We mould plastic parts and assemble small appliances for other brands, and we now want a floor-cleaning product of our own: a round, camera-guided robot vacuum cleaner for flats with hard floors and short rugs. Its buyers are people with pets or little time. They want dust, crumbs and hair gone from open floor, wall edges and under beds while they are out, without stairs or furniture coming to harm.

The owner empties the dust and clears hair from it without tools, and can change the battery with one screwdriver. It works indoors, in dust and hair, most days of the week.

Assembly is by hand at ordinary benches, with no shimming or mechanical adjustment. New tools are paid for by this product alone, so a part that can serve twice should.

It must charge on our existing dock, whose two contacts touch the underside 80.4 mm apart and 105 mm ahead of the cleaner's centre, or from the dock's adapter (19 V, 0.6 A, 5.5 x 2.1 mm plug).

| Need | Target or limit |
|---|---|
| Yearly volume | 50,000 |
| Factory cost | at most 60 euros |
| Width and length, soft yielding parts excepted | at most 350 mm |
| Height | at most 80 mm |
| Mass | at most 2.8 kg |
| Mean power while cleaning | 22 W |
| Running time on a hard floor | 2 h |
| Travel speed | at least 0.25 m/s |
| Suction with the inlet closed | at least 0.7 kPa |
| Dust held | at least 0.25 l |
| Rug edges crossed | 5 mm |
| Stair edges | stops before a wheel goes over |
| Battery | IEC 62133-2 |

**Design reasoning**

## What the floor asks for

At 2.5 kg the cleaner weighs 24.5 N. I put the centre of mass about 20 mm ahead of the drive axle, an estimate. The caster, 103 mm ahead, then carries 24.5 × 20/103 = 4.8 N, and each drive wheel 9.9 N, less what the floating brush head rests on the floor. Rolling on a rug takes some 3 N. The hardest push comes when something catches and the tyres slip: at a friction of 0.8, about 16 N for both wheels.

## Fitting everything under a bed

The battery sets the height. Clearance is 10 mm, hatch and foam take 4.9, the pack 38, its roof 2, leads and button 11.6, deck 2.5 and top panel 3. That makes 72 mm.

| Choice | Taken | Alternative, and why it loses |
|---|---|---|
| Plan | Round, wheels 3 mm behind the centre; it turns within 161 mm of the axle's middle | A square nose 310 wide swings its corners at more than 220 mm and catches chair legs |
| Pack | Four 18650 cells, two by two, 38 × 38 × 70 | Four in a row are about 76 × 70 in plan; the hatch between caster and brush head is 57 deep |
| Blower | Fixed in the body, after the filter in the airflow | On the bin it needs contacts across a joint that is opened daily |
| Brush to bin | Silicone bellows | A sliding seal must follow 9 mm of movement at the throat |
| Side brush drives | The wheels' gear train | A worm drive needs its own gears and tools |

The dust bin fills the rear and pulls straight out. The roller lies just ahead of it, the battery ahead of that, and the main board between the side brushes.

## One gear train, four drives

The cost limit decides this. Three stages of 12 into 46 teeth, module 0.6, give 56.3 to 1. The same pinion, cluster gears and output gear drive both wheels and both side brushes.

| Drive | Needed at the output | Motor |
|---|---|---|
| Wheel | 0.1 N m at 85 rpm: 0.9 W | 3 W, 5,600 rpm |
| Side brush | 0.03 N m at 150 rpm: 0.5 W | 1 W, 9,000 rpm |
| Roller | 0.045 N m at 1,200 rpm: 5.7 W | 7 W, 9,500 rpm |
| Blower | 0.005 N m at 15,000 rpm: 7.9 W | 10 W, brushless |

With a 65 mm tyre, 85 rpm is 0.29 m/s. A wheel's rated push is 0.1/0.0325 = 3.1 N, so two cover the rug's 3 N twice. Tyres slip at 9.9 × 0.8 × 0.0325 = 0.26 N m, below the 0.5 N m at which the current limit acts.

At 0.5 N m the output gear's teeth carry 36 N. With a form factor of 0.35 that is 36/(4.2 × 0.6 × 0.35) = 41 MPa. At the 2.4 mm width of the cluster gears' wheels it would be 72 MPa, beyond acetal's yield, so only this gear is 4.2 wide.

## Wheels that stay down

Each wheel sits on a 50 mm arm that drops 23.4 degrees, or 20 mm. A spring on a 29 mm horn presses the tyre down with about 6 N, an estimate, so it must pull about 10 N. The 9.9 N on each wheel keeps the arm home. There the deck stands on the gear case directly over the axle, so most of what a wheel carries beyond the spring's 6 N bypasses the arm's pivots. At full drop a fin presses a switch.

## Getting dirt from floor to filter

The roller's three V rows sweep rearward and inward to a throat 52 mm wide inside. The roller motor must stand 37 mm ahead of the roller's axis to clear its chamber. A toothed belt spans most of that, and a gear pair completes 6.75 to 1. The belt's centres are fixed in the moulded case, so nobody sets its tension.

The head pivots 50 mm ahead of the roller and floats from 1 degree down to 6 up. Its front lip rides 3 mm high, 25 mm from the pivot, and can rise another 2.6, to 5.6 mm.

The 48 mm impeller has a tip speed of 37.7 m/s. Half of 1.2 × 37.7² gives about 0.85 kPa. Air passes bellows, bin, mesh, wadding and HEPA filter, then the blower, and leaves through the R side.

## Touching and seeing

The bumper slides 3 mm on two slotted tongues and works two switches through sprung arms. Infrared pairs look out through its dark band. Three floor sensors watch for stairs; the one at the nose is 40 mm ahead of the caster ball, which is 0.14 s at full speed. A fourth counts light marks on the ball, to tell whether the cleaner really moves.

## Materials and processes at 50,000 a year

| Pieces | Material | Process, and what it asks |
|---|---|---|
| Chassis, top shell, wheel covers, bumper, brush tray, ducts | PC-ABS | Injection moulded; draft, coves at wall roots, leaning edges where mould halves shut off |
| Gear cases and lids, impeller | PA6-GF30 | Injection moulded; stiff enough to hold gear centres |
| Gears, pulleys, caster and side brush cores | Acetal | Injection moulded; runs dry on steel, and its tongues spring back |
| Bin, windows, top panel, button | PC | Injection moulded; smoked, clear, white, light grey or infrared-passing |
| Tyres, side brush hubs, caster tread | TPE | Moulded over their rigid cores |
| Bellows | Silicone | Pressed in a mould |
| Scraper | EPDM | Extruded, cut to length |
| Wheel and side brush axles, caster stem | Steel C10C | Cold headed in steps; grooves turned |
| Charging pads | Brass, nickel plated | Stamped; tabs fold over inside |
| Gaskets and felts | Foam, felt | Die cut |

Motors, pack, bearings, pins, switches, camera, filter cartridge and screws are bought. The pack comes with its protection board, so its supplier can certify it.

## Leads

Every lead but the pack's own ends at the main board. Similar plugs share a pin-out or are keyed by spare poles. Wheel arms, brush head and bumper have slack, and the camera and button loops let the top shell be lifted 130 mm while plugged in.

## Building and opening it

Most parts go into the chassis from above. The wheel modules come from below, each complete in its cover. Then follow side drives, brush head, bumper, blower, duct and main board. Six screws from below close the body.

The owner pulls out the bin, unlatches the brush frame, snaps out the caster ball and pulls off the side brushes by hand. The battery hatch has two screws.

A screw under each side brush would call for a tool whenever hair winds round the axle. Instead, two acetal tongues in the brush's core, 2.2 wide, 0.95 thick and 3.8 long, snap 0.2 mm deep into a neck in the axle. Each presses with 2.2 × 0.95³ × 2,700 × 0.2/(4 × 3.8³) = 4.6 N. On slopes of 45 degrees, at a friction of 0.2, the brush then comes off at about 2 × 4.6 × 1.5 = 14 N. A rug that stalls it at 0.15 N m drags at the end of a rubber arm with 0.15/0.0265 = 5.7 N.

## Check against the brief

| Target | Verdict |
|---|---|
| 350 mm | Met: 312 long, 310 wide. Side bristles reach about 50 past the rim |
| 80 mm high | Met: 72 |
| 2.8 kg | Met: 2.5 |
| 22 W | To be tested on hard floor, estimated at 18 W. Every drive at its rating would take about 29 W, so the controller slows blower and roller whenever the running mean passes 22 W, the blower only as far as 0.7 kPa allows. At 0.91 of its speed the blower still gives 0.85 × 0.91² = 0.7 kPa and saves 11.5 × (1 − 0.91³) = 2.8 W; the roller at 0.25 of its speed saves 5.7 × 0.75 = 4.3 W, which leaves 21.9 W. What that costs in pick-up on rugs is to be tested |
| 2 h | To be tested. 14.4 V × 2.6 Ah = 37 Wh allows 18.7 W; at 22 W it lasts 1.7 h |
| 0.25 m/s | Met on level floor: 0.29 |
| 0.7 kPa | To be tested; about 0.85 estimated |
| 0.25 l | To be tested; the room below the filter is about 0.35 l, but only about a third of it, some 0.12 l, lies below the inlet's sill. The inlet must get a flap that keeps the rest in; none is drawn yet |
| 5 mm rug edge | To be tested; 0.6 mm spare at the brush lip, and the rubber arms of a side brush, 1.1 mm above the floor, may meet the edge first |
| Stair edges | To be tested forwards; missed in reverse, where no sensor looks behind. Before release a floor sensor like the other three must go in behind each drive wheel. Its seat between wheel housing and bin, a new place for the loudspeaker, two more plugs on the main board and the way of their leads have to be worked out; how fast the cleaner may then back up is to be tested |
| Dock and adapter | Met: pads at the given places, matching socket |
| IEC 62133-2 | To be tested by the pack's supplier |
| Dust and hair without tools | Met for bin and roller; the caster ball's pull is to be tested, and so is that of the side brushes, estimated at 14 N; whether their snap holds against a rug's drag, and the axle's press fit in its gear against the owner's pull, is to be tested |
| Battery with one screwdriver | Met: two screws and a plug |
| No shimming or adjustment | Met: belt centres and gear end play come from the mouldings |
| 50,000 a year, 60 euros | Tooled for the volume; not costed, so 60 euros isn't shown. Bought parts, mouldings, assembly and the tools' share have to be added up before release |
| Parts that serve twice | Partly met: gears, wheel hubs and bumper arms do, but six pieces come in mirrored pairs. Which of them can become one has to be worked out before tools are ordered |
| Furniture unharmed | To be tested. Stopping with 16 N takes 2.5 × 0.29²/(2 × 16) = 6.6 mm, more than the bumper's 3, so the controller must slow the cleaner down once the infrared pairs see something |
| Dust and hair, most days | To be tested for pick-up and life. Two hours on five days a week make 520 h a year, which the brushed motors' suppliers have yet to confirm |

The floor sensors behind the drive wheels and the flap in the bin's inlet are not yet in the model.

These weak spots stay open:
- 3.2 Ah cells would give 46 Wh and cover 2 h at 22 W, but they cost more. They must go in if the hard floor takes more than 18.7 W.
- All current limits together reach 5.85 A on a 6 A fuse. The controller must hold their sum lower, by how much the fuse's curve has to show.
- A 100 N foot right above the caster may bend its 2 mm axle: up to 100 × 24/4 ÷ 0.785 = 760 MPa, if all of it acts at mid-span. A hardened pin must replace it.
- Changing a wheel module means opening the body to unhook its spring. Whether that will do for repairs is still to be asked of the client.

design.py (build123d, millimetres) builds the pieces and their assembly, and ends with product, the parts list, where each made piece names the folder of its shop programs. Its other words: bodies: what moves as one, the first standing still; joins: how the copies of a body hold; joints: a tree, each at 0 in the pose drawn; stops: copies that meet at the end of a range; couples: gears, screws, belts and cables; followers: pushed along until they touch; rolls: how it runs on the floor; springs: their two ends; cables: drawn only; order: each copy with the way it comes from, and how far; show: about six seconds of the product at work; along: threaded on before the wire is fixed; bends: pressed aside as the other moves; limbs: a latch, tab or flap that bends as part of its piece; yearly: how many are made in a year; spec: the ratings, loads, sizes and flows of such a product; drives: what moves each axis. Part 1 of 5:

FILE: design.py
"""Round camera-guided robot vacuum cleaner, 310 x 72. The nose points to -y; the L side is -x.
It stands on the floor, its sprung wheels pushed home. Pieces that come in pairs are drawn for the R side."""
import functools
import math

from build123d import *


def polar(r, angle, at=(0, 0)):
    return at[0] + r * math.cos(math.radians(angle)), at[1] + r * math.sin(math.radians(angle))


SIDES = (-1, 1)  # L, R
DRAFT, CURVED_DRAFT, SHUT_OFF = 0.6, 0.8, 3
LEAD_IN = 0.3  # chamfer at the mouth of a close bore
COVE, THIN_COVE = 1.1, 0.8  # inside corners of mouldings: of 2.2 walls, and of ribs, bosses and 1.6 walls
WALL, TOP_WALL, COVER_WALL = 3, 2.5, 2.4  # chassis, top shell, wheel covers

# Tapping screws and their holes
SMALL_PILOT, SMALL_CLEAR, SMALL_SINK, SMALL_BOSS = 1.9, 2.6, 5.4, 4.6  # 2.2 mm
LARGE_PILOT, LARGE_CLEAR, LARGE_BOSS = 2.25, 3.0, 5.2  # 2.6 mm

# Body
HEIGHT, BODY_R = 72, 154
UNDER = 10  # floor clearance
FLOOR = UNDER + WALL
FLAT_R, CREASE_R, CREASE_Z, CURL_Z = 126, 143, 18, 21
SEAM_Z = 58  # chassis to top shell
DECK_TOP = 69
DECK = DECK_TOP - TOP_WALL
NOSE_R, WAIST_R, TOP_R, PANEL_R = 141, 145.6, 146.5, 141
NOSE_WALL_Z, WAIST_WALL_Z, WAIST_Y, SKIRT_R = 20, 35, -69.8, (137, 139.4)  # behind the bumper
SHOULDER = [(145, -12), (162, 13)]  # the side wall sets back along this line to let the bumper pass
BODY_SCREWS = [(59, -115), (137, 1), (97, 73.5)]
BODY_SCREW_Z = 30
PANEL_ANGLE, PANEL_HALF, PANEL_LEDGE = 25.8, 29.8, 36  # side panels: behind the axle, half width, height of their seats
WING_ANGLE = 39  # the bin's skin starts here, behind the axle
OPENING_R = 141.8  # inner edge of the rim's openings for panels and bin, at the seam; they narrow downward by the shut-off angle
TONGUE_R = (145.6, 147.1)  # the side panels' tongues
RECESS_R, ROCKER_AT, SOCKET_AT = 147.5, (-9, 42), (8, 42)  # in the L panel
SPEAKER_AT, SPEAKER_Z = (113.6, 57), 27  # behind the vents

# Underside fittings
PAD_AT, PAD_W, PAD_L, PAD_T, PAD_TAB = (40.2, -105), 21, 20, 0.4, 4
CLIFFS = [((0, -140), 0), ((114.5, -83), 239), ((-114.5, -83), -59)]  # middle, and the way the board's ear points
CLIFF_L, CLIFF_W, CLIFF_Z, CLIFF_SEAT, CLIFF_EAR = 27, 9.5, 11.8, 22, 16.8
CLIFF_CELLS, CLIFF_LENS = ((-12.3, -4.2), (-1.2, 12.3)), -8.2  # the receiver's cell and the emitter's, along the holder; the lens in the first
CELL_W, PANE_SEAT, PANE_T = 7.1, 0.8, 1.2
BOARD_T = 1.2  # small boards
CLIFF_TOP = CLIFF_SEAT + 1
CLIFF_BOARD_Z = CLIFF_TOP + 0.2
HATCH_X, HATCH_Y, HATCH_TOP, HATCH_T, HATCH_SINK = (-67.6, 32.8), (-84, -27.2), 14.4, 2.6, 2.4
HATCH_SCREWS, HATCH_TABS = [(-44.8, -76.3), (22, -76.3)], (-63.9, 29.8)
LABEL_X, LABEL_Y, LABEL_T = (-64.2, 28.2), (-68.3, -30.6), 0.2
BATTERY_AT, BATTERY_L, BATTERY_W = (-23, -49.6), 70, 38
BAY_ROOF = HATCH_TOP + BATTERY_W + 0.5
ANNEX_ROOF, BATTERY_SOCKET_AT, BATTERY_PAD_T = 28.4, (20, -60), 3.5  # the plug's room beside the pack; foam, squeezed to 2.3
BATTERY_HOLE = (6, 15)  # for the five-pole panel socket

# Caster
CASTER_AT, WELL_D, WELL_TOP = (0, -109.5), 47.5, 33.2
BALL_D, BALL_W, TRAIL = 26.5, 23, 9.5
TREAD_W, DRUM_R, PATCH_W, PATCH_FROM = 22, 8.6, 6, 2  # the core's white ribs come through the tread: the sensor counts them
FORK_RECESS_X, AXLE_NECK = 18, 1.8  # half the recess round the ball; the ball's axle snaps through the neck, and pulls out for cleaning
CROSS_PIN_L, AXLE_FLOAT = 28, 0.2  # the axles of ball and rear roller; the play at each end of the ball's
STEM_D, STEM_FOOT, FORK_TOP, STEM_BOSS_TOP = 4, 27, 29, 42
CASTER_SENSOR_AT, CASTER_SENSOR_Z, CASTER_CELLS_Z = (0, -98.5), 39, 30.6

# The gear train of wheels and side brushes: three stages of 12 into 46
MODULE, PINION_Z, GEAR_Z, SHIFT, BACKLASH = 0.6, 12, 46, 0.3, 0.12
CENTRES = MODULE * (PINION_Z + GEAR_Z) / 2
STAGE = GEAR_Z / PINION_Z
CASE_FLOOR, CASE_H, CASE_TOP, CASE_R = 1.5, 13.4, 15, 16.4  # heights over the case's outer face
OUTPUT_AT, OUTPUT_W, GEAR_W, END_FLOAT = 1.9, 4.2, 2.4, 0.15
CLUSTER_AT, CLUSTER_H = (5.4, 1.9), 7.6  # first and second cluster gear: their wheels pass 1.1 apart
PINION_AT, PINION_W, THRUST_PAD = CLUSTER_AT[0] + CLUSTER_H - GEAR_W - 0.1, GEAR_W + 0.2, CASE_H - 0.3  # the pinion is pressed flush with its shaft's end
PIN_AT, PIN_L = (2.8, -0.6), 12  # their pins lie in blind holes of case and lid
PIN_D, PIN_PRESS, PIN_PRESS_PC = 2, 1.98, 1.986  # pins, and the holes that grip them
AXLE_D, AXLE_HEX, AXLE_HEX_L = 4.97, 4.2, 5
SEAT_D, JOURNAL_D, AXLE_END = 4.2, 3, CASE_TOP - 0.2  # the axle steps down under the output gear, and again in the lid
BUSH_D, BUSH_L, BUSH_LIP = 9, 8, 0.9
BUSH_AT = OUTPUT_AT - 0.1 - BUSH_L
MOTOR_D, MOTOR_BOSS, MOTOR_SCREWS = 24.4, 6.4, 8.5
GRIP, FILLED_GRIP = 0.08, 0.025  # by which a moulded bore is smaller than the knurled shaft or the bush that it takes; on a thin shaft in glass-filled nylon

# Wheel modules
TYRE_D, TYRE_W, TYRE_X, TREAD_RIBS, RIM_D = 65, 16, 96, 40, 54
PIVOT, ARM_L, DROP = (-46.5, 30), 50, 23.4  # y and z of the arm's pivot; its drop in degrees
ARM_X = 113  # the gear case's inner face
ARM_ANGLE = math.degrees(math.asin((TYRE_D / 2 - PIVOT[1]) / ARM_L))
WHEEL_OUT = polar(ARM_L, ARM_ANGLE)
WHEEL_G1 = polar(CENTRES, ARM_ANGLE + math.degrees(math.acos((ARM_L ** 2 - 3 * CENTRES ** 2) / (2 * CENTRES * ARM_L))))
WHEEL_G2 = tuple((a + b) / 2 for a, b in zip(WHEEL_G1, WHEEL_OUT))
WHEEL_CASE_SCREWS = [(1, 16.9), (43.4, 19.3), (39.5, -12.4)]
WHEEL_AXLE_AT, TUBE_L = TYRE_X - ARM_X + 2, 34.8
WHEEL_MOTOR_L, WHEEL_MOTOR_AT = 30.8, 2.3  # motor size 370, and its seat, which is sunk into the gear case
REAR_BOSS_H, ENCODER_T, MAGNET_T = 1.5, 0.8, 1.5  # the encoder board seats on the motor's rear boss, clear of the can
ENCODER_AT = WHEEL_MOTOR_AT - WHEEL_MOTOR_L - REAR_BOSS_H
MAGNET_AT = ENCODER_AT - ENCODER_T - 1.8 - MAGNET_T
TOP_STOP_Y, TOP_STOP_Z, TOP_STOP_W = (1, 8), 49.6, 8.5  # the deck stands on each gear case, straight over the axle
TRUNNION_D, CHEEKS_X, KEEPER_Z, KEEPER_T = 5, (73.2, 128.6), 32.7, 4.3
HORN, SPRING_X, SPRING_PEG_Y = 29, 127.2, 43.5
DROP_SWITCH_AT = (84.5, -29.4, 23.9)
COVER_X, COVER_Y = 69.2, (-67.6, -33.8, -25)  # inner edge; front, well and rear edges
COVER_GATE_X = 137.8  # a flat for the gate at the outer corner
WELL_X, WELL_Y, WELL_WALL_Z = (92.6, 113.4, 130.5), (21, 38), 54
COVER_SCREWS = [(87.2, -64.2, 14), (74, -31.3, 14), (131.2, -55, 20.5)]  # with the height of the chassis boss

# Side brushes
BRUSH_AT, BRUSH_R, BRUSH_HUB_D, BRUSH_WELL_D, BRUSH_BOSS_Z = (90, -89.5), 80, 22, 27, 7
BRUSH_PHASE = {-1: 2, 1: 183}
BRUSH_ARM_R, BRUSH_ARM_Z, BRUSH_SEAT = 26.5, 4.6, 6
TUFT_ROOT_R, TUFT_DROOP = BRUSH_ARM_R - 8, 12  # as moulded the tips reach 9 below the floor, which bends them flat
BRUSH_CORE_Z, BRUSH_HUB_TOP = 3.2, 12
BRUSH_NECK_AT, BRUSH_NECK_D = 3.8, 3.6  # the axle's neck, over its six sides: the core's tongues snap into it, and the brush pulls off for cleaning
SIDE_Z, SIDE_MOTOR_L = 28, 18.3  # the gear case's underside
SIDE_AXLE_AT = BRUSH_SEAT - SIDE_Z
SIDE_G2 = polar(CENTRES, 215)
SIDE_G1 = polar(CENTRES, 140, SIDE_G2)
SIDE_MOTOR = polar(CENTRES, 30, SIDE_G1)
SIDE_CASE_SCREWS = [(-20.5, -27.3), (-38.4, -14.6), (6.4, 17.6)]

# Brush head
ROLLER_Y, ROLLER_Z, ROLLER_X = 27.5, 18.5, 0.5  # ROLLER_X: the point of the V rows
CORE_X, CORE_D, COLLAR_D = (-64.5, 68.2), 16.6, 20
TWIST, ROW_START, TUFT_PITCH, TUFT_D, TUFT_ROOT = 5 / 3, -45, 5.2, 2.5, 5.4  # TWIST: degrees a mm
TUFT_STEPS, BRISTLE_R = range(-11, 13), ROLLER_Z + 0.2  # the bristles press into the floor
FRAME_X, FRAME_Y, FRAME_Z, TRAY_Z = (-76.6, 89), (2.5, 60), 3, 8
MOUTH_X, MOUTH_Y = (-71.6, 74), (6.8, 46)
FRAME_MID = sum(FRAME_X) / 2
FRAME_SCREWS = [(FRAME_MID + d, 52) for d in (-65.3, -25.2, 25.2, 65.3)]
LATCHES_X, HOOKS_X = (FRAME_MID - 44, FRAME_MID + 44), (-59, 1, 71)
CLAMP_Z, CLAMP_POST_H, SCRAPER_SQUEEZE = 6.6, 5, 0.25
HEAD_PIVOT_Y, HEAD_ARMS, HEAD_ARM_Z, HEAD_REST_Y = -22.5, ((-25, 1), (62, -1)), 15, -2.5  # arms: x and the way the trunnion points
HEAD_SINK, HEAD_FLOAT = 1, 6  # degrees down and up from where scraper and bristles carry it on a flat floor
PIVOT_CAP_Z, PIVOT_CAP_T, PIVOT_SCREW = ROLLER_Z + 4, 2.4, 10.7  # caps that close the head's cradles
CHAMBER_TOP, THROAT_W, THROAT_Z, THROAT_END, THROAT_WALL = 40.4, 56, (13, 40.1), 51.5, 1.9
RAMP_FOOT, RAMP_ANGLE, ROOF_END = (46.1, 12.6), 37, 45  # the ramp runs from behind the bristles up to the bin's inlet; over it the boot is the roof
RAMP_TOP = RAMP_FOOT[1] + (THROAT_END - RAMP_FOOT[0]) * math.tan(math.radians(RAMP_ANGLE))
PORT_Y, PORT_Z, PORT_RIM = (64.7, 66.5), (25.5, 40), 5  # the fixed port that the bin seals on: its plate, and the way through it
BOOT_T, BOOT_FOLD, BOOT_FLANGE, BOOT_STRETCH = 0.9, 3.2, 1.9, 0.4  # the boot's wall, a fold's depth, the flange behind the port, and its cuff's grip all round
DRIVE_X, DRIVE_LUGS = -77, [(1.2, 16), (53, 18.5)]
SOCKET_Z, PULLEY_Z, BELT_TEETH, BELT_PITCH, BELT_W, BELT_AT = 36, (16, 36), 56, 2, 4, 6.7
BELT_SPAN, BELT_ANGLE = 29.31, 5
DRIVE_IDLER = polar(MODULE * (PINION_Z + SOCKET_Z) / 2, 55)
DRIVE_MOTOR = polar(BELT_SPAN, BELT_ANGLE, DRIVE_IDLER)
DRIVE_CASE_H, DRIVE_TOP, PULLEY_PIN_AT, PULLEY_PIN_L = 7, 12.8, -2, 14
ROLLER_MOTOR_L, ROLLER_SHAFT_L, ROLLER_TAGS, ROLLER_MOTOR_SEAT = 37.8, 12, 5, 2.1  # motor size 385
DRIVE_SCREWS = [(-12.2, 13.8), (24.5, 28.4), (17.9, -3.4)]
PEG, CAP_X, CAP_W = 4, (74.5, 83), 13

# Blower and duct
BLOWER_AT, IMPELLER_D, SCROLL_R, SCROLL_Z, BLADES = (45, -45), 48, (26, 29), (45, 55), 9
BLOWER_SEAT, BLOWER_SHAFT_L, BLOWER_FOOT_Z, TROUGH_Z, TROUGH_D = 42.4, 9, 26, 38, 36
BLOWER_LEGS = [(43, -12), (38, -77.5)]
DUCT_TOP, DUCT_PORT, DUCT_END, DUCT_POST = 64.5, (-30, 46), 59.5, (36, 35)
DUCT_SCREWS = [(20.5, -62), (69, -65)]
GASKET_T = 3  # foam, squeezed to 2
DUCT_LEGS, DUCT_FOOT_Z, BEAM_X, BEAM_Y = [(-94.5, 47), (105.5, 80)], 30, 87.5, 47
SCROLL_MOUTH_Y = BLOWER_AT[1] + 27
EXHAUST_X, EXHAUST_Y, EXHAUST_Z, EXHAUST_R = (58.9, 85.5), 41.2, (46.4, 30), 150.9  # the exhaust's run beside the R wheel, its turn behind it, its floor over the brush head and at the vents, its mouth

# Bin
BIN_FRONT, BIN_WALL_Y, BIN_SPLIT, BIN_TOP, BIN_WALL = 61.5, 68.5, 46, 66.2, 2.6
BAY = [(87.6, 61), (91.8, 97.6), (99.5, 102.6)]  # edge of the bin's bay
RAIL_Z, BIN_TRAVEL, WING_GAP = 43, 125, 0.6
LID_GATE = (20, 105)
SHELF_X, SHELF_Z = 53, 14  # under the inlet
BIN_SEAL_T, BIN_SEAL_W, BIN_SEAL_SEAT, BIN_LIP = 2.5, 4, 1.6, 1  # foam, squeezed to 1.6
CATCH_Y, CATCH_Z, CATCH_W, CATCH_BITE = 148.2, 32.8, 12, 0.7  # the lid's catch: rear face of its arm, height of its barb
HINGE_Y, HINGE_X = 65, (54.5, 71.4)
REAR_ROLLER, REAR_ROLLER_D, REAR_ROLLER_L = (120, 6.8), 9.5, 20
CARRIER_SCREW, CARRIER_SEAT = (23, 132), 17
FILTER_SCREW, FILTER_X, FILTER_Y = (42.7, 123), 64, (76, 114)
FILTER_Z = (44.3, 48.2, 48.5, 50.5, 58.5)  # undersides of frame, mesh, wadding and HEPA filter; its top
WADDING_T, FILTER_LUG_X, FILTER_LUG_W = 2.5, 68.8, 8  # the wadding is squeezed to 2
LATCH_Y, LATCH_FLOOR, LATCH_TRAVEL = 139.4, 53.3, 2.5

# Bumper
BUMPER_Y, BUMPER_R, BUMPER_Z, BUMPER_END, BUMPER_TRAVEL = -1.5, 155, (15, 66.2), -6, 3
STRIP_R, STRIP_Z, STRIP_SCREW_R, STRIP_SCREW_ANGLES = 143.5, 12, 151.5, (8.7, 45.9, 81.3)
STRIP_RIM = (1.4, 0.4)  # width and height
RUBBER_ANGLE, RUBBER_Z = 69, (19, 25)
BAND_ANGLE, WINDOW_LAP = 62.5, 2.6
WINDOW_Z, WINDOW_X, IR_BOARD_Z, IR_SCREW_R, IR_SCREW_ANGLES = (42.5, 53.5), 134, 45.6, 147, (-38, 0, 38)
IR_PAIRS, BAFFLE_R, BAFFLE_L, BAFFLE_T = (-52, -26, 8, 26, 52), 144.5, 6.8, 2  # obstacle sensors, in degrees from the nose
TONGUE_AT, TONGUE_Z, SLEEVE_D, SLEEVE_H = (32, -116), 33, 5.4, 2.4
LEVER_AT, LEVER_L, LEVER_Z, LEVER_W = (26, -136.2), 42.7, (21, 26), 3.4
LEVER_SPRING_X, LEVER_SPRING_L, BUMP_SWITCH_AT = 36.5, 12, (47.5, -126.65, 20.6)
BUMP_PEG, BUMP_SCREW = [(BUMP_SWITCH_AT[0] + d, BUMP_SWITCH_AT[1]) for d in (-3.25, 3.25)]  # the switch's two holes

# Boards, camera and button
MAIN_Z, MAIN_T = 48, 1.6
MAIN_SCREWS = [(-13, -127), (13, -127), (-33, -79.5), (11, -79.5)]
MAIN_RESTS = [(54, -94), (43, -113)]
CAMERA_AT, CAMERA_Z, CAMERA_SCREW_X = (0, -98), 59.5, 13
BUTTON_AT, BUTTON_D, BUTTON_BOARD_Z, BUTTON_SCREW_X = (0, -58), 20, 58.5, 16
BUTTON_FLANGE_Z = DECK - 0.3  # clear of the deck, so that it never holds the switch down


# ---------------------------------------------------------------- sketches and features

def upward(face):
    return face if face.normal_at().Z > 0 else -face


def outline(*corners):
    """A flat face through corners (x, y), or (x, y, radius) where the corner is rounded."""
    points, turns = [Vector(c[0], c[1]) for c in corners], []
    for k, (p, corner) in enumerate(zip(points, corners)):
        back, on = (points[k - 1] - p).normalized(), (points[(k + 1) % len(points)] - p).normalized()
        r, half = corner[2] if len(corner) > 2 else 0, math.radians(back.get_angle(on)) / 2
        run = r / math.tan(half)
        turns.append((p + back * run, p + (back + on).normalized() * (r / math.sin(half) - r), p + on * run) if r else (p,))
    arcs = [Edge.make_three_point_arc(*turn) for turn in turns if len(turn) == 3]
    lines = [Edge.make_line(a[-1], b[0]) for a, b in zip(turns, turns[1:] + turns[:1]) if (a[-1] - b[0]).length > 1e-6]
    return upward(Face(Wire.combine(arcs + lines)[0]))


def symmetric(*corners):
    """An outline from its corners on the R side."""
    return outline(*corners, *[(-c[0], *c[1:]) for c in corners[::-1]])


def rect(x0, x1, y0, y1, r=0):
    return outline((x0, y0, r), (x1, y0, r), (x1, y1, r), (x0, y1, r))


def centred(w, l, r=0, at=(0, 0)):
    return rect(at[0] - w / 2, at[0] + w / 2, at[1] - l / 2, at[1] + l / 2, r)


def disc(d, at=(0, 0)):
    return Face(Wire.make_circle(d / 2, Plane((at[0], at[1], 0))))


def hexagon(flats):
    return outline(*[polar(flats / math.sqrt(3), 60 * k) for k in range(6)])


def link(a, da, b, db=None):
    """Two circles and the tangents between them."""
    ra, rb, way = da / 2, (db or da) / 2, bearing_of(a, b)
    spread = math.degrees(math.acos((ra - rb) / math.dist(a[:2], b[:2])))
    ends = [[polar(r, way + t, c) for t in turns] for c, r, turns in ((a, ra, (spread, 180, -spread)), (b, rb, (-spread, 0, spread)))]
    edges = [Edge.make_three_point_arc(*end) for end in ends] + [Edge.make_line(ends[k][2], ends[1 - k][0]) for k in (0, 1)]
    return upward(Face(Wire.combine(edges)[0]))


def bearing_of(a, b):
    return math.degrees(math.atan2(b[1] - a[1], b[0] - a[0]))


def fan(half_angle, about=-90):
    """A sector of the plan, half_angle to each side of a direction."""
    return outline((0, 0), *[polar(260, about + half_angle * t) for t in (-1, -0.3, 0.3, 1)])


def one(faces):
    return upward(max(faces.faces(), key=lambda f: f.area))


def merged(*faces):
    return one(faces[0].fuse(*faces[1:]))


def grown(face, by):
    return upward(Face(face.outer_wire().offset_2d(by, kind=Kind.INTERSECTION))) if by else face


def prism(face, z0, z1, draft=DRAFT):
    """A plan outline extruded from z0 to z1. It narrows toward z1 by the draft, or widens if that is negative."""
    solid = Solid.extrude(face.translate((0, 0, z0)), (0, 0, z1 - z0))
    if not draft:
        return solid
    return solid.draft([f for f in solid.faces() if abs(f.normal_at().Z) < 0.5], Plane((0, 0, z0), z_dir=(0, 0, z1 - z0)), draft)


def plate(face, z0, z1):
    return prism(face, z0, z1, 0)


def rod(d, z0, z1, at=(0, 0)):
    return plate(disc(d, at), z0, z1)


def post(d, root, tip, at=(0, 0)):
    """A drafted boss, d across at its tip; as a cut, a hole that is d across at its end."""
    return prism(disc(d, at), tip, root, -DRAFT)


def pilot(d, mouth, end, at=(0, 0)):
    """A cored hole for a tapping screw, d across at its mouth."""
    return prism(disc(d, at), mouth, end, 0.5)


def turned(profile):
    """A face in (r, z), revolved about z."""
    return Solid.revolve(Plane.XZ * one(profile & rect(0, 400, -400, 400)), 360, Axis.Z).rotate(Axis.Z, 90)


def bore(d, mouth, end, at=(0, 0)):
    """A straight hole with a lead-in at its mouth."""
    r, neck = d / 2, mouth + math.copysign(LEAD_IN, end - mouth)
    return turned(outline((0, mouth), (r + LEAD_IN, mouth), (r, neck), (r, end), (0, end))).translate((*at, 0))


def across(profile, x0, x1, draft=0):
    """A face in (y, z), extruded along x."""
    return Plane.YZ * prism(profile, x0, x1, draft)


def along(profile, y0, y1, draft=0):
    """A face in (x, z), extruded along y."""
    return Plane.XZ * prism(profile, -y0, -y1, draft)


def flipped(shape):
    return shape.mirror(Plane.YZ)


def both(*shapes):
    """Features of the R side, and their mirror images."""
    return [*shapes, *map(flipped, shapes)]


def join(*shapes):
    add(list(shapes))


def cut(*shapes):
    add(list(shapes), mode=Mode.SUBTRACT)


def keep(shape):
    add(shape, mode=Mode.INTERSECT)


def inside_corners(shape, *levels):
    """The sharp inside edges of a solid: all, or those that lie at these heights."""
    sides = {}
    for face in shape.faces():
        for edge in face.edges():
            if not levels or any(all(abs(edge.position_at(t).Z - z) < 0.001 for t in (0, 0.3, 1)) for z in levels):
                sides.setdefault(edge, []).append(face.normal_at(edge.position_at(0.5)))
    return [edge for edge, normals in sides.items() if len(normals) == 2 and normals[0].cross(normals[1]).dot(edge.tangent_at(0.5)) < -0.5]


def rounded(solid, z, r):
    """A prism with the rim of its end at height z rounded. As a cut, it leaves a round inside corner."""
    return solid.fillet(r, [edge for edge in solid.edges() if abs(edge.position_at(0.5).Z - z) < 0.001])


def footed(wall, z, r=THIN_COVE, way=1):
    """A wall, rib or boss with a cove round its root. It stands on a face at height z, or hangs from it (way -1); the cove's toe lies just inside that face."""
    level, size = z - way * 0.05 * r, wall.bounding_box()
    ground = plate(rect(size.min.X - 3, size.max.X + 3, size.min.Y - 3, size.max.Y + 3), level, level - way * 20)
    whole = ground.fuse(wall).solid()
    (root,) = (wall & Face.make_rect(600, 600, Plane.XY.offset(level))).faces()
    toe = Face(root.outer_wire().offset_2d(0.8 * r, kind=Kind.INTERSECTION)).translate((0, 0, -level))
    return (whole.fillet(r, inside_corners(whole, level)) & plate(toe, level - way * 0.3, level + way * 70)).solid()


def blended(plan, r=THIN_COVE):
    """An outline with its inside corners rounded, or its outside corners if r is negative."""
    return upward(Face(plan.outer_wire().offset_2d(r).offset_2d(-r)))


def webbed(rib, *walls):
    """A rib's outline with a cove each side of where it meets these walls; the toes lie just inside them."""
    return one(blended(merged(rib, *[one(grown(wall, -0.05) & grown(rib, 3)) for wall in walls])) & grown(rib, 1.4))


def lean(height):
    """How far an edge that the mould shuts off on moves over a height."""
    return height * math.tan(math.radians(SHUT_OFF))


def spur(teeth, shift):
    """An involute gear's outline, with a tooth on +x."""
    pitch, pressure = MODULE * teeth / 2, math.radians(20)
    base, root, tip = pitch * math.cos(pressure), pitch + MODULE * (shift - 1.25), pitch + MODULE * (shift + 1)
    thick = MODULE * (math.pi / 2 + 2 * shift * math.tan(pressure)) - BACKLASH / 2

    def half(r):
        angle = math.acos(min(base / r, 1))
        return math.degrees(thick / (2 * pitch) + math.tan(pressure) - pressure - math.tan(angle) + angle)

    start = base if base > root + 0.15 else root
    radii, edges = (start, (start + tip) / 2, tip), []
    for k in range(teeth):
        up, down = ([polar(r, 360 * k / teeth + way * half(r)) for r in radii[::-way]] for way in (-1, 1))
        foot, following = polar(root, 360 * k / teeth + half(root)), polar(root, 360 * (k + 1) / teeth - half(root))
        edges += [Edge.make_three_point_arc(*up), Edge.make_line(up[2], down[0]), Edge.make_three_point_arc(*down), Edge.make_line(foot, following)]
        if start > root:
            edges += [Edge.make_line(down[2], foot), Edge.make_line(following, polar(start, 360 * (k + 1) / teeth - half(root)))]
    return upward(Face(Wire.combine(edges)[0]))


def in_mesh(driver, phase, at, teeth):
    """The angle at which a gear at `at` meshes with a pinion at `driver` that stands at `phase`."""
    line = bearing_of(driver, at)
    return line + 180 + (180 + (line - phase) * PINION_Z) / teeth


# ---------------------------------------------------------------- the skin that shells and covers are cut from

OUTWARD_Z = Rot(-90, 0, 0)  # turns the skin into a side panel's frame


def side_profile():
    return outline((-10, UNDER), (FLAT_R, UNDER, 12), (CREASE_R, CREASE_Z), (CREASE_R + 0.8, CURL_Z), (BODY_R - 0.4, CURL_Z + 3, 9), (BODY_R + 0.2, 80), (-10, 80))


def top_profile():
    return outline((-10, 40), (BODY_R + 0.2, 40), (BODY_R - 0.3, HEIGHT, 9.5), (-10, HEIGHT))


@functools.cache
def bowl(inset=0):
    return turned(grown(side_profile(), -inset))


@functools.cache
def crown(inset=0):
    return turned(grown(top_profile(), -inset))


def rear_plan():
    return symmetric(*SHOULDER, (SHOULDER[1][0], 170))


@functools.cache
def belly(inset=0):
    """The chassis from outside, or the room within it."""
    ahead = plate(rect(-200, 200, -200, COVER_Y[0] - inset), 0, 60)
    apron = turned(grown(outline((-10, UNDER), (NOSE_R - 6, UNDER), (NOSE_R + 6, CREASE_Z), (NOSE_R + 6, 40), (-10, 40)), -inset)) & ahead
    mound = Pos(*BRUSH_AT) * turned(grown(outline((-10, BRUSH_BOSS_Z), (23, BRUSH_BOSS_Z, 10), (31, UNDER), (44, 20), (44, 30), (-10, 30)), -inset))
    mound &= turned(grown(outline((-10, 5), (124, 5), (152, 20.4), (152, 40), (-10, 40)), -inset))
    plan = merged(disc(2 * (NOSE_R - inset)), one(disc(2 * (WAIST_R - inset)) & rect(-200, 200, WAIST_Y + inset, 50)), grown(rear_plan(), -inset))
    return (bowl(inset).fuse(apron, *both(mound.solid())) & prism(plan, 5, 75, -0.5)).solid()


def cover_plan():
    """The wheel cover."""
    front, well, rear = COVER_Y
    return one(outline((COVER_X, front, 3), (150, front), (150, well), (WELL_X[0], well), (WELL_X[0], rear), (COVER_X, rear, 4)) & disc(2 * CREASE_R))


def well_plan():
    inner, step, outer = WELL_X
    return outline((inner, -40), (outer, -40), (outer, WELL_Y[0], 2), (step, WELL_Y[0]), (step, WELL_Y[1], 2), (inner, WELL_Y[1], 2))


def wheel_opening():
    return merged(cover_plan(), well_plan())


def hatch_plan():
    (x0, x1), (y0, y1) = HATCH_X, HATCH_Y
    return outline((x0, y1, 1), (x0, -66, 3), (-57, -75.5, 50), (-42, y0, 3), (x1, y0, 1), (x1, y1, 1))


def hatch_lip():
    """It reaches the caster's well, where a finger lifts it."""
    return rect(-8, 8, HATCH_Y[0] - 1.2, HATCH_Y[0] + 1)


def bay_plan():
    """What the brush head and the bin leave of the chassis: one opening, from the brush's front edge to the rear."""
    left, right, front = FRAME_X[0] - 2.6, FRAME_X[1] + 1.5, FRAME_Y[0] - 1.1
    edge = [*BAY, (118, 114.6), (118, 170)]
    return outline((left, front, 3), (right, front, 3), (right, BAY[0][1]), *edge, *[(-x, y) for x, y in edge[::-1]], (left, BAY[0][1]),
                   (left, 40.5), (-90.6, 40.5), (-90.6, 14), (left, 14))


def wing_plan(gap=0):
    """Where the bin's skin stands in for the side wall, at the height of the seam."""
    return grown(one(fan(90 - WING_ANGLE, 90) - disc(2 * OPENING_R + 0.8)), 0.4 - gap)


def wing_room(gap=0):
    return prism(wing_plan(gap), SEAM_Z, 15, SHUT_OFF)


def at_cliff(k):
    return Pos(*CLIFFS[k][0]) * Rot(0, 0, CLIFFS[k][1])


def cell_plan(k, inset=0):
    x0, x1 = CLIFF_CELLS[k]
    return rect(x0 + inset, x1 - inset, inset - CELL_W / 2, CELL_W / 2 - inset, 0.4)


def sensor_cells(foot, top):
    """A floor sensor's two cells, each with a ledge for its pane. The wall between them keeps the emitter's light from the receiver."""
    grooves = [centred(1, 3, 0, (x, 0)) for x in (CLIFF_CELLS[0][1], CLIFF_CELLS[1][0])]  # in that wall, for the panes' gates
    return [room for k in (0, 1) for room in (prism(merged(cell_plan(k), grooves[k]), foot + PANE_SEAT, top, -DRAFT), plate(cell_plan(k, 0.6), foot, foot + PANE_SEAT))]


def at_panel(side):
    """A side panel's frame: z points outward, y up."""
    return Rot(0, 0, side * (90 + PANEL_ANGLE)) * Rot(90, 0, 0)


def head_screw(arm):
    return arm[0] + arm[1] * PIVOT_SCREW, HEAD_PIVOT_Y


def on_brush(point):
    return BRUSH_AT[0] + point[0], BRUSH_AT[1] + point[1]


# ---------------------------------------------------------------- chassis

def rim_steps():
    """The rim steps down toward the nose, under the bumper."""
    return [prism(rect(-200, 200, -200, y), z, 80, -SHUT_OFF) for y, z in ((SHOULDER[0][1] - 2, WAIST_WALL_Z), (WAIST_Y - 2, NOSE_WALL_Z))]


def rim_openings():
    """What the bin's skin and the side panels take out of the rim."""
    panel = one(Rot(0, 0, PANEL_ANGLE) * rect(135, 200, -PANEL_HALF, PANEL_HALF) - disc(2 * OPENING_R))
    return [wing_room(), *both(prism(panel, SEAM_Z, CURL_Z - 2, SHUT_OFF))]


def cliff_notches():
    """Room in the rim for the side cliff sensors."""
    notch = at_cliff(1) * rect(-CLIFF_L / 2 - 1.3, 0, -CLIFF_W / 2, CLIFF_W / 2)
    return both(*[prism(plan, CLIFF_SEAT, 70, -SHUT_OFF) for plan in (notch, rect(115.5, 120.5, WAIST_Y - 1, COVER_Y[0] + 1))])  # it opens into the wheel's housing


def ear_plans():
    """The bosses for a wheel cover's screws, each tied to the nearest wall, with their heights."""
    return [(link((x, y), SMALL_BOSS + 0.4, (x + dx, y + dy)), z) for (x, y, z), (dx, dy) in zip(COVER_SCREWS, ((0, -2.3), (-3.6, 0), (0.6, -0.3)))]


def keeper_plans():
    """What overhangs a wheel opening and traps the arm's two trunnions and the drop switch: plan, underside, thickness."""
    y, (sx, sy, sz) = PIVOT[0], DROP_SWITCH_AT
    return [(rect(COVER_X - 2.6, CHEEKS_X[0] + 3, y - 5, y + 5), KEEPER_Z, KEEPER_T), (one(rect(CHEEKS_X[1] + 1.5, 150, y - 5, y + 5) & disc(2 * WAIST_R - 0.6)), KEEPER_Z, KEEPER_T),
            (outline(*[(sx + u, sy + v) for u, v in ((3.4, 2), (7.7, 2), (7.7, 6.6), (6, 6.6), (6, 4), (3.4, 4))]), sz + 5.2, 1.8)]


@functools.cache
def make_chassis():
    inside = belly(WALL / 2)  # bosses, ribs and walls end in the middle of the skin
    cx, cy = CASTER_AT
    bx, by = BATTERY_AT
    bay = centred(BATTERY_L + 2, BATTERY_W + 1.2, 2, BATTERY_AT)
    annex = rect(0, 25.5, by - 19.6, by + 19.6, 2)
    caster_cells = centred(CLIFF_L + 1.6, CLIFF_W + 0.6, 1, CASTER_SENSOR_AT)
    radial = Rot(0, 0, PANEL_ANGLE)
    lever_x, lever_y = LEVER_AT
    seat_y = lever_y + LEVER_W / 2 + LEVER_SPRING_L
    hatch_roof, caster_roof = HATCH_TOP + 2, WELL_TOP + WALL
    housing = blended(one(grown(well_plan(), 2.4) & rect(WELL_X[0] - 1.9, 200, COVER_Y[2] + 1, 100)), COVE)
    bay_x, bay_y = BAY[0]
    bin_wall = outline((bay_x - 1, bay_y), (BAY[1][0] - 1, BAY[1][1] + 0.6), (103.4, 106.4), (105.3, 103.6), (93.9, 96.2, COVE), (bay_x + 2.55, bay_y + 2.15, THIN_COVE), (bay_x + 5, bay_y + 2.15), (bay_x + 5, bay_y))
    rim = Rot(0, 0, 5.8) * rect(BODY_R - WALL - 0.5, 160, -10, 10)  # where a rib meets it
    with BuildPart() as chassis:
        add(belly())
        cut(belly(WALL), plate(centred(400, 400), SEAM_Z, 90))
        cut(*rim_steps())

        # walls round the wheels and the bin
        walls = both(
            prism(grown(wheel_opening(), 1.7), 5, 22), prism(rect(COVER_X - 1.7, 128, COVER_Y[0] - 1.7, -34), 5, SIDE_Z - 0.5), prism(housing, 5, WELL_WALL_Z),
            prism(rect(COVER_X - 3.3, COVER_X + 1, PIVOT[0] - 7, PIVOT[0] + 7), 5, WAIST_WALL_Z), prism(rect(WELL_X[0] - 2.5, WELL_X[0] - 0.1, COVER_Y[2] - 1, COVER_Y[2] + 2.8), 5, 30.5),
            prism(bin_wall, 5, RAIL_Z), prism(rect(bay_x - 1, bay_x + 9, bay_y - 0.01, bay_y + 2.2), 5, BIN_SPLIT + 3))
        # recess for the battery's hatch, the caster's well, tubes of the body screws
        walls += [prism(grown(merged(hatch_plan(), hatch_lip()), 1.9), 5, hatch_roof), rounded(post(WELL_D + 3.6, 5, caster_roof, CASTER_AT), caster_roof, 2.5)]
        walls += both(*[post(11.4, 5, BODY_SCREW_Z + 3.5, at) for at in BODY_SCREWS], prism(rect(89.5, BODY_SCREWS[2][0], 69, 78.5), 5, BODY_SCREW_Z + 3.5))
        # posts for side drives, bumper, spring, blower, duct and loudspeaker
        walls += both(*[post(SMALL_BOSS, 5, SIDE_Z, on_brush(at)) for at in SIDE_CASE_SCREWS], prism(centred(4, 3.6, 0, (on_brush(SIDE_CASE_SCREWS[2])[0], COVER_Y[0] - 2.4)), 5, SIDE_Z - 0.5),
                      post(6.6, 5, TONGUE_Z, TONGUE_AT), post(7, 5, LEVER_Z[0] - 0.1, LEVER_AT), post(3.4, 5, MAIN_Z, MAIN_RESTS[1]),
                      *[post(4.2, 5, BUMP_SWITCH_AT[2], at) for at in (BUMP_PEG, BUMP_SCREW)], prism(link(TONGUE_AT, 2.2, (22, -104)), 5, TONGUE_Z - 2),
                      prism(outline(*[(LEVER_SPRING_X + x, seat_y + y) for x, y in ((-3.9, -5), (-2.5, -5), (-2.5, -0.12), (2.5, -0.12), (2.5, -5), (3.9, -5), (3.9, 2), (-3.9, 2))]), 5, LEVER_Z[1] + 1, 0.5),
                      prism(merged(centred(2.6, 11, 0, (SPRING_X, SPRING_PEG_Y)), centred(9, 2.4, 0, (SPRING_X, SPRING_PEG_Y))), 5, PIVOT[1] + HORN - 3.8),
                      post(4, 5, DECK - 0.3, (SPRING_X, SPRING_PEG_Y)))  # the deck keeps the spring's hook on this peg
        walls += [*[post(LARGE_BOSS, 5, BLOWER_FOOT_Z, at) for at in BLOWER_LEGS], *[post(LARGE_BOSS, 5, DUCT_FOOT_Z, at) for at in DUCT_LEGS], post(31.4, 5, SPEAKER_Z, SPEAKER_AT)]
        # cradles and rests of the brush head
        for arm in HEAD_ARMS:
            x0, x1 = sorted((arm[0] + arm[1] * 2, arm[0] + arm[1] * 5))
            walls += [prism(rect(x0, x1, HEAD_PIVOT_Y - 5.4, HEAD_PIVOT_Y + 4.6), 5, PIVOT_CAP_Z), post(LARGE_BOSS, 5, PIVOT_CAP_Z, head_screw(arm)),
                      plate(centred(7, 1.6, 0, (arm[0], HEAD_REST_Y)), 5, HEAD_ARM_Z - (HEAD_REST_Y + 0.8 - HEAD_PIVOT_Y) * math.tan(math.radians(HEAD_SINK)))]
        walls.append(prism(centred(4.4, 3, 0, (head_screw(HEAD_ARMS[0])[0], HATCH_Y[1] + 2)), 5, hatch_roof))
        # stiffening ribs
        walls += both(*[prism(plan, 5, top) for plan, top in (
            (outline((51, -111), (53.2, -111), (53.2, -86.2, THIN_COVE), (70, -86.2), (70, -84), (51, -84, 3)), 27), (webbed(rect(91, 128, 84, 86.2), bin_wall), 28),
            (webbed(rect(131, 146, -13, -10.8), housing), 34), (webbed(rect(131, 154, 14, 16.2), housing, rim), 50), (rect(94, 150, 41.6, 43.4), 22), (rect(94, 140, 70.6, 72.4), 22))])
        walls += [prism(rect(*r), 5, 17) for r in ((-66, -28, -23.4, -21.6), (-12, 49.5, -23.4, -21.6), (34, 68, -45.9, -44.1), (-92, -28, -11.9, -10.1),
                                                   (-22, 59, -11.9, -10.1), (65, 92, -11.9, -10.1), (-0.9, 0.9, -26, 0), (21.1, 22.9, -26, 0))]
        walls += [prism(plan, 5, 32) for plan in (rect(-22, 59, -1, 1.2), webbed(rect(65, 92, -1, 1.2), housing))]  # ahead of the brush head
        # each has a cove where it stands on the level floor; the wells of the side brushes stand lower, in their mounds
        mounds = both(rod(62, 5, 80, BRUSH_AT))
        walls = [part for wall in walls for part in (footed(wall, FLOOR) - mounds, *[wall & mound for mound in mounds]) if part]
        walls += both(footed(rounded(post(BRUSH_WELL_D + 4, 5, 15, BRUSH_AT), 15, 2.5), BRUSH_BOSS_Z + WALL))
        # grooves that hold the side panels
        groove = outline((143.2, PANEL_HALF - 3), (145.6, PANEL_HALF - 3), (145.6, PANEL_HALF + 2.2), (151, PANEL_HALF + 2.2), (151, PANEL_HALF + 4.4), (143.2, PANEL_HALF + 4.4))
        ledge = rect(144.5, 152, PANEL_HALF - 3, PANEL_HALF + 3)
        walls += both(*[radial * prism(g, 15, top, 0.5) for plan, top in ((groove, SEAM_Z - 2), (ledge, PANEL_LEDGE)) for g in (plan, upward(plan.mirror(Plane.XZ)))])
        join(*[s for part in (s & inside for wall in walls for s in wall.solids()) if part for s in part.solids()])

        # what stands on those
        pack = rounded(prism(grown(bay, WALL), 5, BAY_ROOF + 2), BAY_ROOF + 2, 2.5)
        join(*[footed(wall, hatch_roof) for wall in (pack, prism(grown(annex, 2.2), 5, ANNEX_ROOF + 2.2), *[post(6.4, HATCH_TOP, MAIN_Z, at) for at in MAIN_SCREWS[2:]],
                                                    *[post(SMALL_BOSS, HATCH_TOP, HATCH_TOP + 7, at) for at in HATCH_SCREWS])],
             footed(pack, ANNEX_ROOF + 2.2) & prism(grown(annex, 1.5), ANNEX_ROOF, ANNEX_ROOF + 4))
        join(footed(post(8, WELL_TOP + 1, STEM_BOSS_TOP, CASTER_AT), caster_roof), *[post(SMALL_BOSS, WELL_TOP + 1, MAIN_Z, at) for at in MAIN_SCREWS[:2]],
             prism(link((CLIFF_EAR, CASTER_SENSOR_AT[1]), SMALL_BOSS, (CLIFF_EAR - 2, CASTER_SENSOR_AT[1])), WELL_TOP + 1, CASTER_SENSOR_Z), prism(caster_cells, WELL_TOP + 1, CASTER_SENSOR_Z),
             *both(post(SLEEVE_D, TONGUE_Z - 1, TONGUE_Z + SLEEVE_H, TONGUE_AT), post(4.8, LEVER_Z[0] - 1, LEVER_Z[1] + 0.2, LEVER_AT),
                   rod(1.9, BUMP_SWITCH_AT[2] - 1, BUMP_SWITCH_AT[2] + 3, BUMP_PEG)))
        for k in range(len(CLIFFS)):
            pocket, foot = at_cliff(k) * centred(CLIFF_L + 3.8, CLIFF_W + 3.6, 1), UNDER if k == 0 else CLIFF_Z - 0.3
            join(prism(pocket, NOSE_WALL_Z, foot), prism(pocket, NOSE_WALL_Z, CLIFF_SEAT), *(prism(pocket, NOSE_WALL_Z, foot, -DRAFT) & inside).solids(),
                 at_cliff(k) * post(SMALL_BOSS, 15.5, CLIFF_BOARD_Z, (CLIFF_EAR, 0)))
        ear = polar(CLIFF_EAR, CLIFFS[1][1], CLIFFS[1][0])
        join(*both(prism(link(ear, 3.6, polar(2.4, 130, ear)), 15.5, NOSE_WALL_Z)))

        # openings
        cut(*both(prism(wheel_opening(), FLOOR, 70, -0.5), plate(wheel_opening(), 0, FLOOR), plate(rect(120, 150, *COVER_Y[:2]), 0, CURL_Z + 0.2)))  # the rim ends over the cover's edge and clear of its gate
        cut(prism(bay_plan(), 5, 80, -0.5), *rim_openings())
        join(*both(*[prism(plan, z, z + 7.5) for plan, z in ear_plans()]))
        join(*both(*[prism(plan, z, z + t) for plan, z, t in keeper_plans()]))
        cut(rounded(prism(grown(hatch_plan(), 0.3), 5, HATCH_TOP), HATCH_TOP, THIN_COVE), prism(merged(grown(hatch_lip(), 0.3), centred(12, 6, 0, (0, HATCH_Y[0] - 2))), 5, HATCH_TOP),
            rounded(prism(bay, HATCH_TOP - 1, BAY_ROOF), BAY_ROOF, COVE), rounded(prism(annex, HATCH_TOP - 1, ANNEX_ROOF), ANNEX_ROOF, THIN_COVE),
            *[plate(centred(4.6, 10, 0, (x, HATCH_Y[1] - 2)), FLOOR, HATCH_TOP + 3) for x in HATCH_TABS])
        cut(rounded(post(WELL_D, 0, WELL_TOP, CASTER_AT), WELL_TOP, COVE), *both(rounded(post(BRUSH_WELL_D, 0, 13, BRUSH_AT), 13, COVE), *[rounded(post(7.8, 0, BODY_SCREW_Z, at), BODY_SCREW_Z, THIN_COVE) for at in BODY_SCREWS]))
        cut(*[at_cliff(k) * prism(centred(CLIFF_L + 0.2, CLIFF_W + 0.2, 0.6), 5, CLIFF_BOARD_Z, -0.5) for k in range(len(CLIFFS))])
        cut(*cliff_notches())
        join(prism(caster_cells, WELL_TOP + 1, CASTER_CELLS_Z))
        cut(plate(rect(-87, -76, -2.5, 15), FLOOR - 1.5, FLOOR + 1))  # room for the ears of the roller's drive
        well = (post(26, 50, 8, SPEAKER_AT) & belly(WALL)).solid()
        cut(well.fillet(COVE, [edge for edge in well.faces().sort_by(SortBy.AREA)[-1].edges() if edge.center().Z < SPEAKER_Z]), rod(28.2, SPEAKER_Z - 1.5, 40, SPEAKER_AT))
        cut(*[across(merged(disc(5.3, (HEAD_PIVOT_Y, ROLLER_Z + 0.15)), outline((HEAD_PIVOT_Y - 2.65, ROLLER_Z + 0.15), (HEAD_PIVOT_Y + 2.65, ROLLER_Z + 0.15), (HEAD_PIVOT_Y + 2.9, 24), (HEAD_PIVOT_Y - 2.9, 24))),
                     x + way * 1.5, x + way * 5.5) for x, way in HEAD_ARMS])

        # charging pads: a seam round each, slots for its tabs, and a ramp ahead
        px, py = PAD_AT
        cut(*both(plate(one(centred(28.2, 26.6, 4.6, PAD_AT) - centred(26.4, 24.8, 3.7, PAD_AT)), 9, UNDER + 1.5),
                  *[plate(centred(PAD_TAB + 0.3, 1, 0, (px, py + s * (PAD_L / 2 + 0.3))), 9, FLOOR + 0.5) for s in SIDES],
                  across(outline((py - 13.2, 9), (py - 13.2, UNDER + 0.8), (-140, UNDER + 1.6), (-140, 9)), px - 15, px + 15)
                  & plate(outline((px - 9, py - 13), (px + 8.8, py - 13), (px + 10.4, -141), (px - 12, -141)), 0, 20)))

        # holes
        cut(*both(rod(6.5, 10, 20, BRUSH_AT), *[f for at in BODY_SCREWS for f in (rod(LARGE_CLEAR, 25, 40, at), post(8, 40, BODY_SCREW_Z + 2, at))],
                  pilot(1.65, BUMP_SWITCH_AT[2], BUMP_SWITCH_AT[2] - 5, BUMP_SCREW),
                  *[pilot(SMALL_PILOT, z, z + 8, (x, y)) for x, y, z in COVER_SCREWS],
                  *[pilot(SMALL_PILOT, SIDE_Z, 14, on_brush(at)) for at in SIDE_CASE_SCREWS],
                  pilot(LARGE_PILOT, TONGUE_Z + SLEEVE_H, 16, TONGUE_AT), pilot(LARGE_PILOT, LEVER_Z[1] + 0.2, 15, LEVER_AT)), *[pilot(LARGE_PILOT, DUCT_FOOT_Z, DUCT_FOOT_Z - 10, at) for at in DUCT_LEGS])
        cut(post(STEM_D + 0.1, WELL_TOP - 1, STEM_BOSS_TOP + 0.1, CASTER_AT), plate(centred(*BATTERY_HOLE, 0, BATTERY_SOCKET_AT), ANNEX_ROOF - 1, ANNEX_ROOF + 3),
            *[Pos(*CASTER_SENSOR_AT) * room for room in sensor_cells(CASTER_CELLS_Z, CASTER_SENSOR_Z)], pilot(SMALL_PILOT, CASTER_SENSOR_Z, WELL_TOP - 0.5, (CLIFF_EAR, CASTER_SENSOR_AT[1])),
            *[at_cliff(k) * pilot(SMALL_PILOT, CLIFF_BOARD_Z, 16.8, (CLIFF_EAR, 0)) for k in range(len(CLIFFS))],
            *[pilot(SMALL_PILOT, MAIN_Z, MAIN_Z - 8, at) for at in MAIN_SCREWS], *[post(3.2, HATCH_TOP - 1, MAIN_Z - 10, at) for at in MAIN_SCREWS[2:]],
            *[pilot(SMALL_PILOT, HATCH_TOP, HATCH_TOP + 7.5, at) for at in HATCH_SCREWS], *[pilot(LARGE_PILOT, BLOWER_FOOT_Z, FLOOR, at) for at in BLOWER_LEGS],
            *[pilot(LARGE_PILOT, PIVOT_CAP_Z, FLOOR, head_screw(arm)) for arm in HEAD_ARMS])
    return chassis.part

def make_battery_hatch():
    with BuildPart() as hatch:
        add(plate(merged(hatch_plan(), hatch_lip()), UNDER, UNDER + HATCH_T))
        join(plate(one(grown(hatch_plan(), -0.6) - grown(hatch_plan(), -1.9)), UNDER + 2, HATCH_TOP), *[rod(8.4, UNDER + 2, HATCH_TOP, at) for at in HATCH_SCREWS],
             *[plate(rect(HATCH_X[0] + 1, HATCH_X[1] - 1, BATTERY_AT[1] + d - 0.6, BATTERY_AT[1] + d + 0.6), UNDER + 2, HATCH_TOP) for d in (-9.5, 9.5)])  # ribs under the cells
        for x in HATCH_TABS:
            join(plate(rect(x - 2, x + 2, HATCH_Y[1] - 3, HATCH_Y[1]), UNDER + 2, HATCH_TOP), across(outline(*[(HATCH_Y[1] + y, z) for y, z in ((-2.5, FLOOR + 0.05), (2.4, FLOOR + 0.05), (2.4, HATCH_TOP + 0.4), (-1.2, HATCH_TOP + 1.2), (-2.5, HATCH_TOP - 0.2))]), x - 2, x + 2))
        cut(plate(grown(rect(*LABEL_X, *LABEL_Y, 2), 0.2), UNDER, UNDER + LABEL_T),
            *[rod(6, UNDER, UNDER + HATCH_SINK, at) for at in HATCH_SCREWS])
        cut(*[rod(SMALL_CLEAR, UNDER, HATCH_TOP, at) for at in HATCH_SCREWS])
    return hatch.part


def make_battery_pad():
    with BuildPart() as pad:
        with BuildSketch():
            RectangleRounded(56, 14, 2)
        extrude(amount=BATTERY_PAD_T)
    return pad.part


def make_label():
    with BuildPart() as label:
        with BuildSketch():
            RectangleRounded(LABEL_X[1] - LABEL_X[0], LABEL_Y[1] - LABEL_Y[0], 2)
        extrude(amount=LABEL_T)
    return label.part


def pad_strip(folded):
    """The charging pad, its face on z = 0; the tabs stand straight, or are folded over inside the chassis."""
    t, root, top = PAD_T, PAD_L / 2 + 0.1, PAD_T + WALL
    inner = [(PAD_L / 2 - 2, t), (root, t, t), *([(root, top + t, 2 * t), (root + 3, top + t), (root + 3, top)] if folded else [(root, top + 3)])]
    outer = [(root + t, top, t) if folded else (root + t, top + 3), (root + t, 0, 2 * t), (PAD_L / 2 - 2, 0)]
    with BuildPart() as pad:
        with BuildSketch():
            RectangleRounded(PAD_W, PAD_L, 2.5)
            with Locations((0, PAD_L / 2), (0, -PAD_L / 2)):
                Rectangle(PAD_TAB + 2, 1, mode=Mode.SUBTRACT)  # bend relief
        extrude(amount=t)
        tab = across(outline(*inner, *outer), -PAD_TAB / 2, PAD_TAB / 2)
        join(tab, tab.mirror(Plane.XZ))
    return pad.part


def make_charging_pad():
    return pad_strip(folded=True)


def make_cliff_holder():
    with BuildPart() as holder:
        add(prism(centred(CLIFF_L, CLIFF_W, 0.6), CLIFF_Z, CLIFF_TOP, -DRAFT))
        join(plate(centred(CLIFF_L + 1.7, CLIFF_W - 1.5, 0.6), CLIFF_SEAT, CLIFF_TOP))  # flange
        cut(*sensor_cells(CLIFF_Z, CLIFF_TOP))
    return holder.part


def make_cliff_window():  # the emitter's pane
    with BuildPart() as window:
        add(plate(cell_plan(1, 0.1), 0, PANE_T))
    return window.part


def make_cliff_lens():  # the receiver's pane
    with BuildPart() as lens:
        add(plate(cell_plan(0, 0.1), 0, PANE_T))
        join(turned(outline((0, -1.2), (2.6, -1.2, 0.8), (2.7, 0), (0, 0))).translate((CLIFF_LENS, 0, 0)))
    return lens.part


def panel_edge(z, inset=0):
    """A point of a side panel's edge, which leans as the rim's opening does."""
    return PANEL_HALF - 0.15 - lean(SEAM_Z - z) - inset, z


def panel_tongue():
    return rect(PANEL_HALF - 2, PANEL_HALF + 2.05, PANEL_LEDGE, SEAM_Z - 2)


def side_panel():
    """The piece of side wall that both panels are: z points outward, y up."""
    z0, z1 = TONGUE_R
    with BuildPart() as panel:
        add(OUTWARD_Z * (bowl() - bowl(COVER_WALL) - rod(2 * (CREASE_R + 0.9), 0, 90)))
        web = outline(panel_edge(PANEL_LEDGE, 2.1), panel_edge(PANEL_LEDGE, -1), panel_edge(SEAM_Z - 2, -1), panel_edge(SEAM_Z - 2, 2.1))
        join(*both(prism(web, z0, 150, -0.5)))
        keep(prism(symmetric(panel_edge(10), panel_edge(SEAM_Z - 0.1)), 140, 160, 0.5))
        join(*both(plate(panel_tongue(), z0, z1)))  # tongues
    return panel.part


def make_vent_panel():
    with BuildPart() as panel:
        add(side_panel())
        cut(*[prism(link((s * 2.4, y), 2.2, (s * 23, y)), 140, 158, -1) for s in SIDES for y in (27.5, 33, 37.5, 42, 46.5, 51)])
    return panel.part


def make_switch_panel():
    with BuildPart() as panel:
        add(side_panel())
        recess = rect(-19, 19, 27.5, 53, 3)
        join((prism(grown(recess, 1.8), RECESS_R - 1.8, 158, -2) & (OUTWARD_Z * bowl(1))).solid())
        cut(prism(recess, RECESS_R, 158, -2))
        cut(plate(centred(8.5, 13.5, 0, ROCKER_AT), 140, 150), rod(8.1, 140, 150, SOCKET_AT))  # rocker switch and charging socket
    return panel.part


# ---------------------------------------------------------------- top

def top_room(inset):
    return (crown(inset) & prism(merged(disc(2 * (TOP_R - inset)), grown(rear_plan(), -inset)), SEAM_Z - 1, DECK)).solid()


def top_openings():
    """Room under the deck for the bumper and the bin."""
    return [prism(plan, DECK, 50, -SHUT_OFF) for plan in (rect(-200, 200, -200, SHOULDER[0][1] - 0.5), fan(90 - WING_ANGLE, 90))]


def deck_groove():
    x, y = LID_GATE
    return plate(rect(x - 3, x + 3, y - 3, 170), DECK - 1, DECK + 0.5)


def make_top_shell():
    with BuildPart() as shell:
        add(crown())
        keep(prism(merged(disc(2 * TOP_R), rear_plan()), SEAM_Z, 80))
        cut(top_room(TOP_WALL))
        cut(*top_openings())
        cut(rod(2 * PANEL_R + 0.5, DECK_TOP, HEIGHT + 1))
        join(*both(*[footed(post(7.6, DECK + 1, BODY_SCREW_Z + 2, at), DECK, COVE, -1) for at in BODY_SCREWS]))
        # upper part of the wheel housings, guides beside the bin, and ribs
        hood = one(rect(WELL_X[0] - 1.7, WELL_X[1] + 1.7, -24, WELL_Y[1] + 1.9, 3) - rect(WELL_X[0], WELL_X[1], -30, WELL_Y[1] + 0.2, 1.5))
        skirt = one((disc(2 * SKIRT_R[1]) - disc(2 * SKIRT_R[0])) & fan(21, -49))
        join(*both(footed(prism(skirt, DECK + 1, SEAM_Z - 6), DECK, COVE, -1), prism(hood, DECK + 1, WELL_WALL_Z + 0.3, 0.5), prism(rect(BAY[1][0] + 1, BAY[1][0] + 2.8, 82, 96), DECK + 1, 50)))
        join(*[prism(rect(0.3 - WELL_X[0], x, y - 0.9, y + 0.9), DECK + 1, DECK - 6) for x, y in ((-35, 38), (-20, 10), (5, -20), (-28, 25), (-8, -5))])
        # each wheel's top stop, and room over its tyre
        join(*both(*[prism(rect(ARM_X + 0.2, ARM_X + TOP_STOP_W, y0, y0 + 1.8), TOP_STOP_Z, DECK + 1, -0.5) for y0 in (TOP_STOP_Y[0], TOP_STOP_Y[1] - 1.8)]))
        cut(*both(across(disc(TYRE_D + 5, (PIVOT[0] + WHEEL_OUT[0], TYRE_D / 2)), TYRE_X - 1.5, TYRE_X + TYRE_W + 0.8)))
        join(*[post(SMALL_BOSS, DECK + 1, CAMERA_Z + BOARD_T, (s * CAMERA_SCREW_X, CAMERA_AT[1])) for s in SIDES],
             *[post(SMALL_BOSS, DECK + 1, BUTTON_BOARD_Z + BOARD_T, (s * BUTTON_SCREW_X, BUTTON_AT[1])) for s in SIDES])
        cut(*both(*[f for at in BODY_SCREWS for f in (post(4.2, DECK_TOP + 1, BODY_SCREW_Z + 11, at), pilot(LARGE_PILOT, BODY_SCREW_Z + 2, BODY_SCREW_Z + 9.5, at))]))
        cut(*[pilot(SMALL_PILOT, CAMERA_Z + BOARD_T, DECK, (s * CAMERA_SCREW_X, CAMERA_AT[1])) for s in SIDES],
            *[pilot(SMALL_PILOT, BUTTON_BOARD_Z + BOARD_T, DECK, (s * BUTTON_SCREW_X, BUTTON_AT[1])) for s in SIDES])
        cut(rod(11, 60, 80, CAMERA_AT), rod(BUTTON_D + 0.5, 60, 80, BUTTON_AT))
        cut(plate(rect(-9, 9, 132.4, 137.3), 60, 80), prism(rect(-13, 13, PANEL_R + 0.6, 170), 60, 80, -1))  # keeper of the bin's catch, and notch for its button
        cut(plate(rect(-13, 13, PANEL_R - 2, PANEL_R + 2), DECK_TOP, 80), deck_groove())  # room for the gates of panel and lid
    return shell.part


def make_top_panel():
    with BuildPart() as panel:
        Cylinder(PANEL_R, HEIGHT - DECK_TOP, align=(Align.CENTER, Align.CENTER, Align.MIN))
        chamfer(panel.edges().group_by(Axis.Z)[-1], 0.4)
        cut(rod(BUTTON_D + 0.5, 0, 3, BUTTON_AT), rod(20.2, 0, 3, CAMERA_AT))
        cut(rod(21.4, 0, 1.5, CAMERA_AT))  # room for the window's gate
    return panel.part
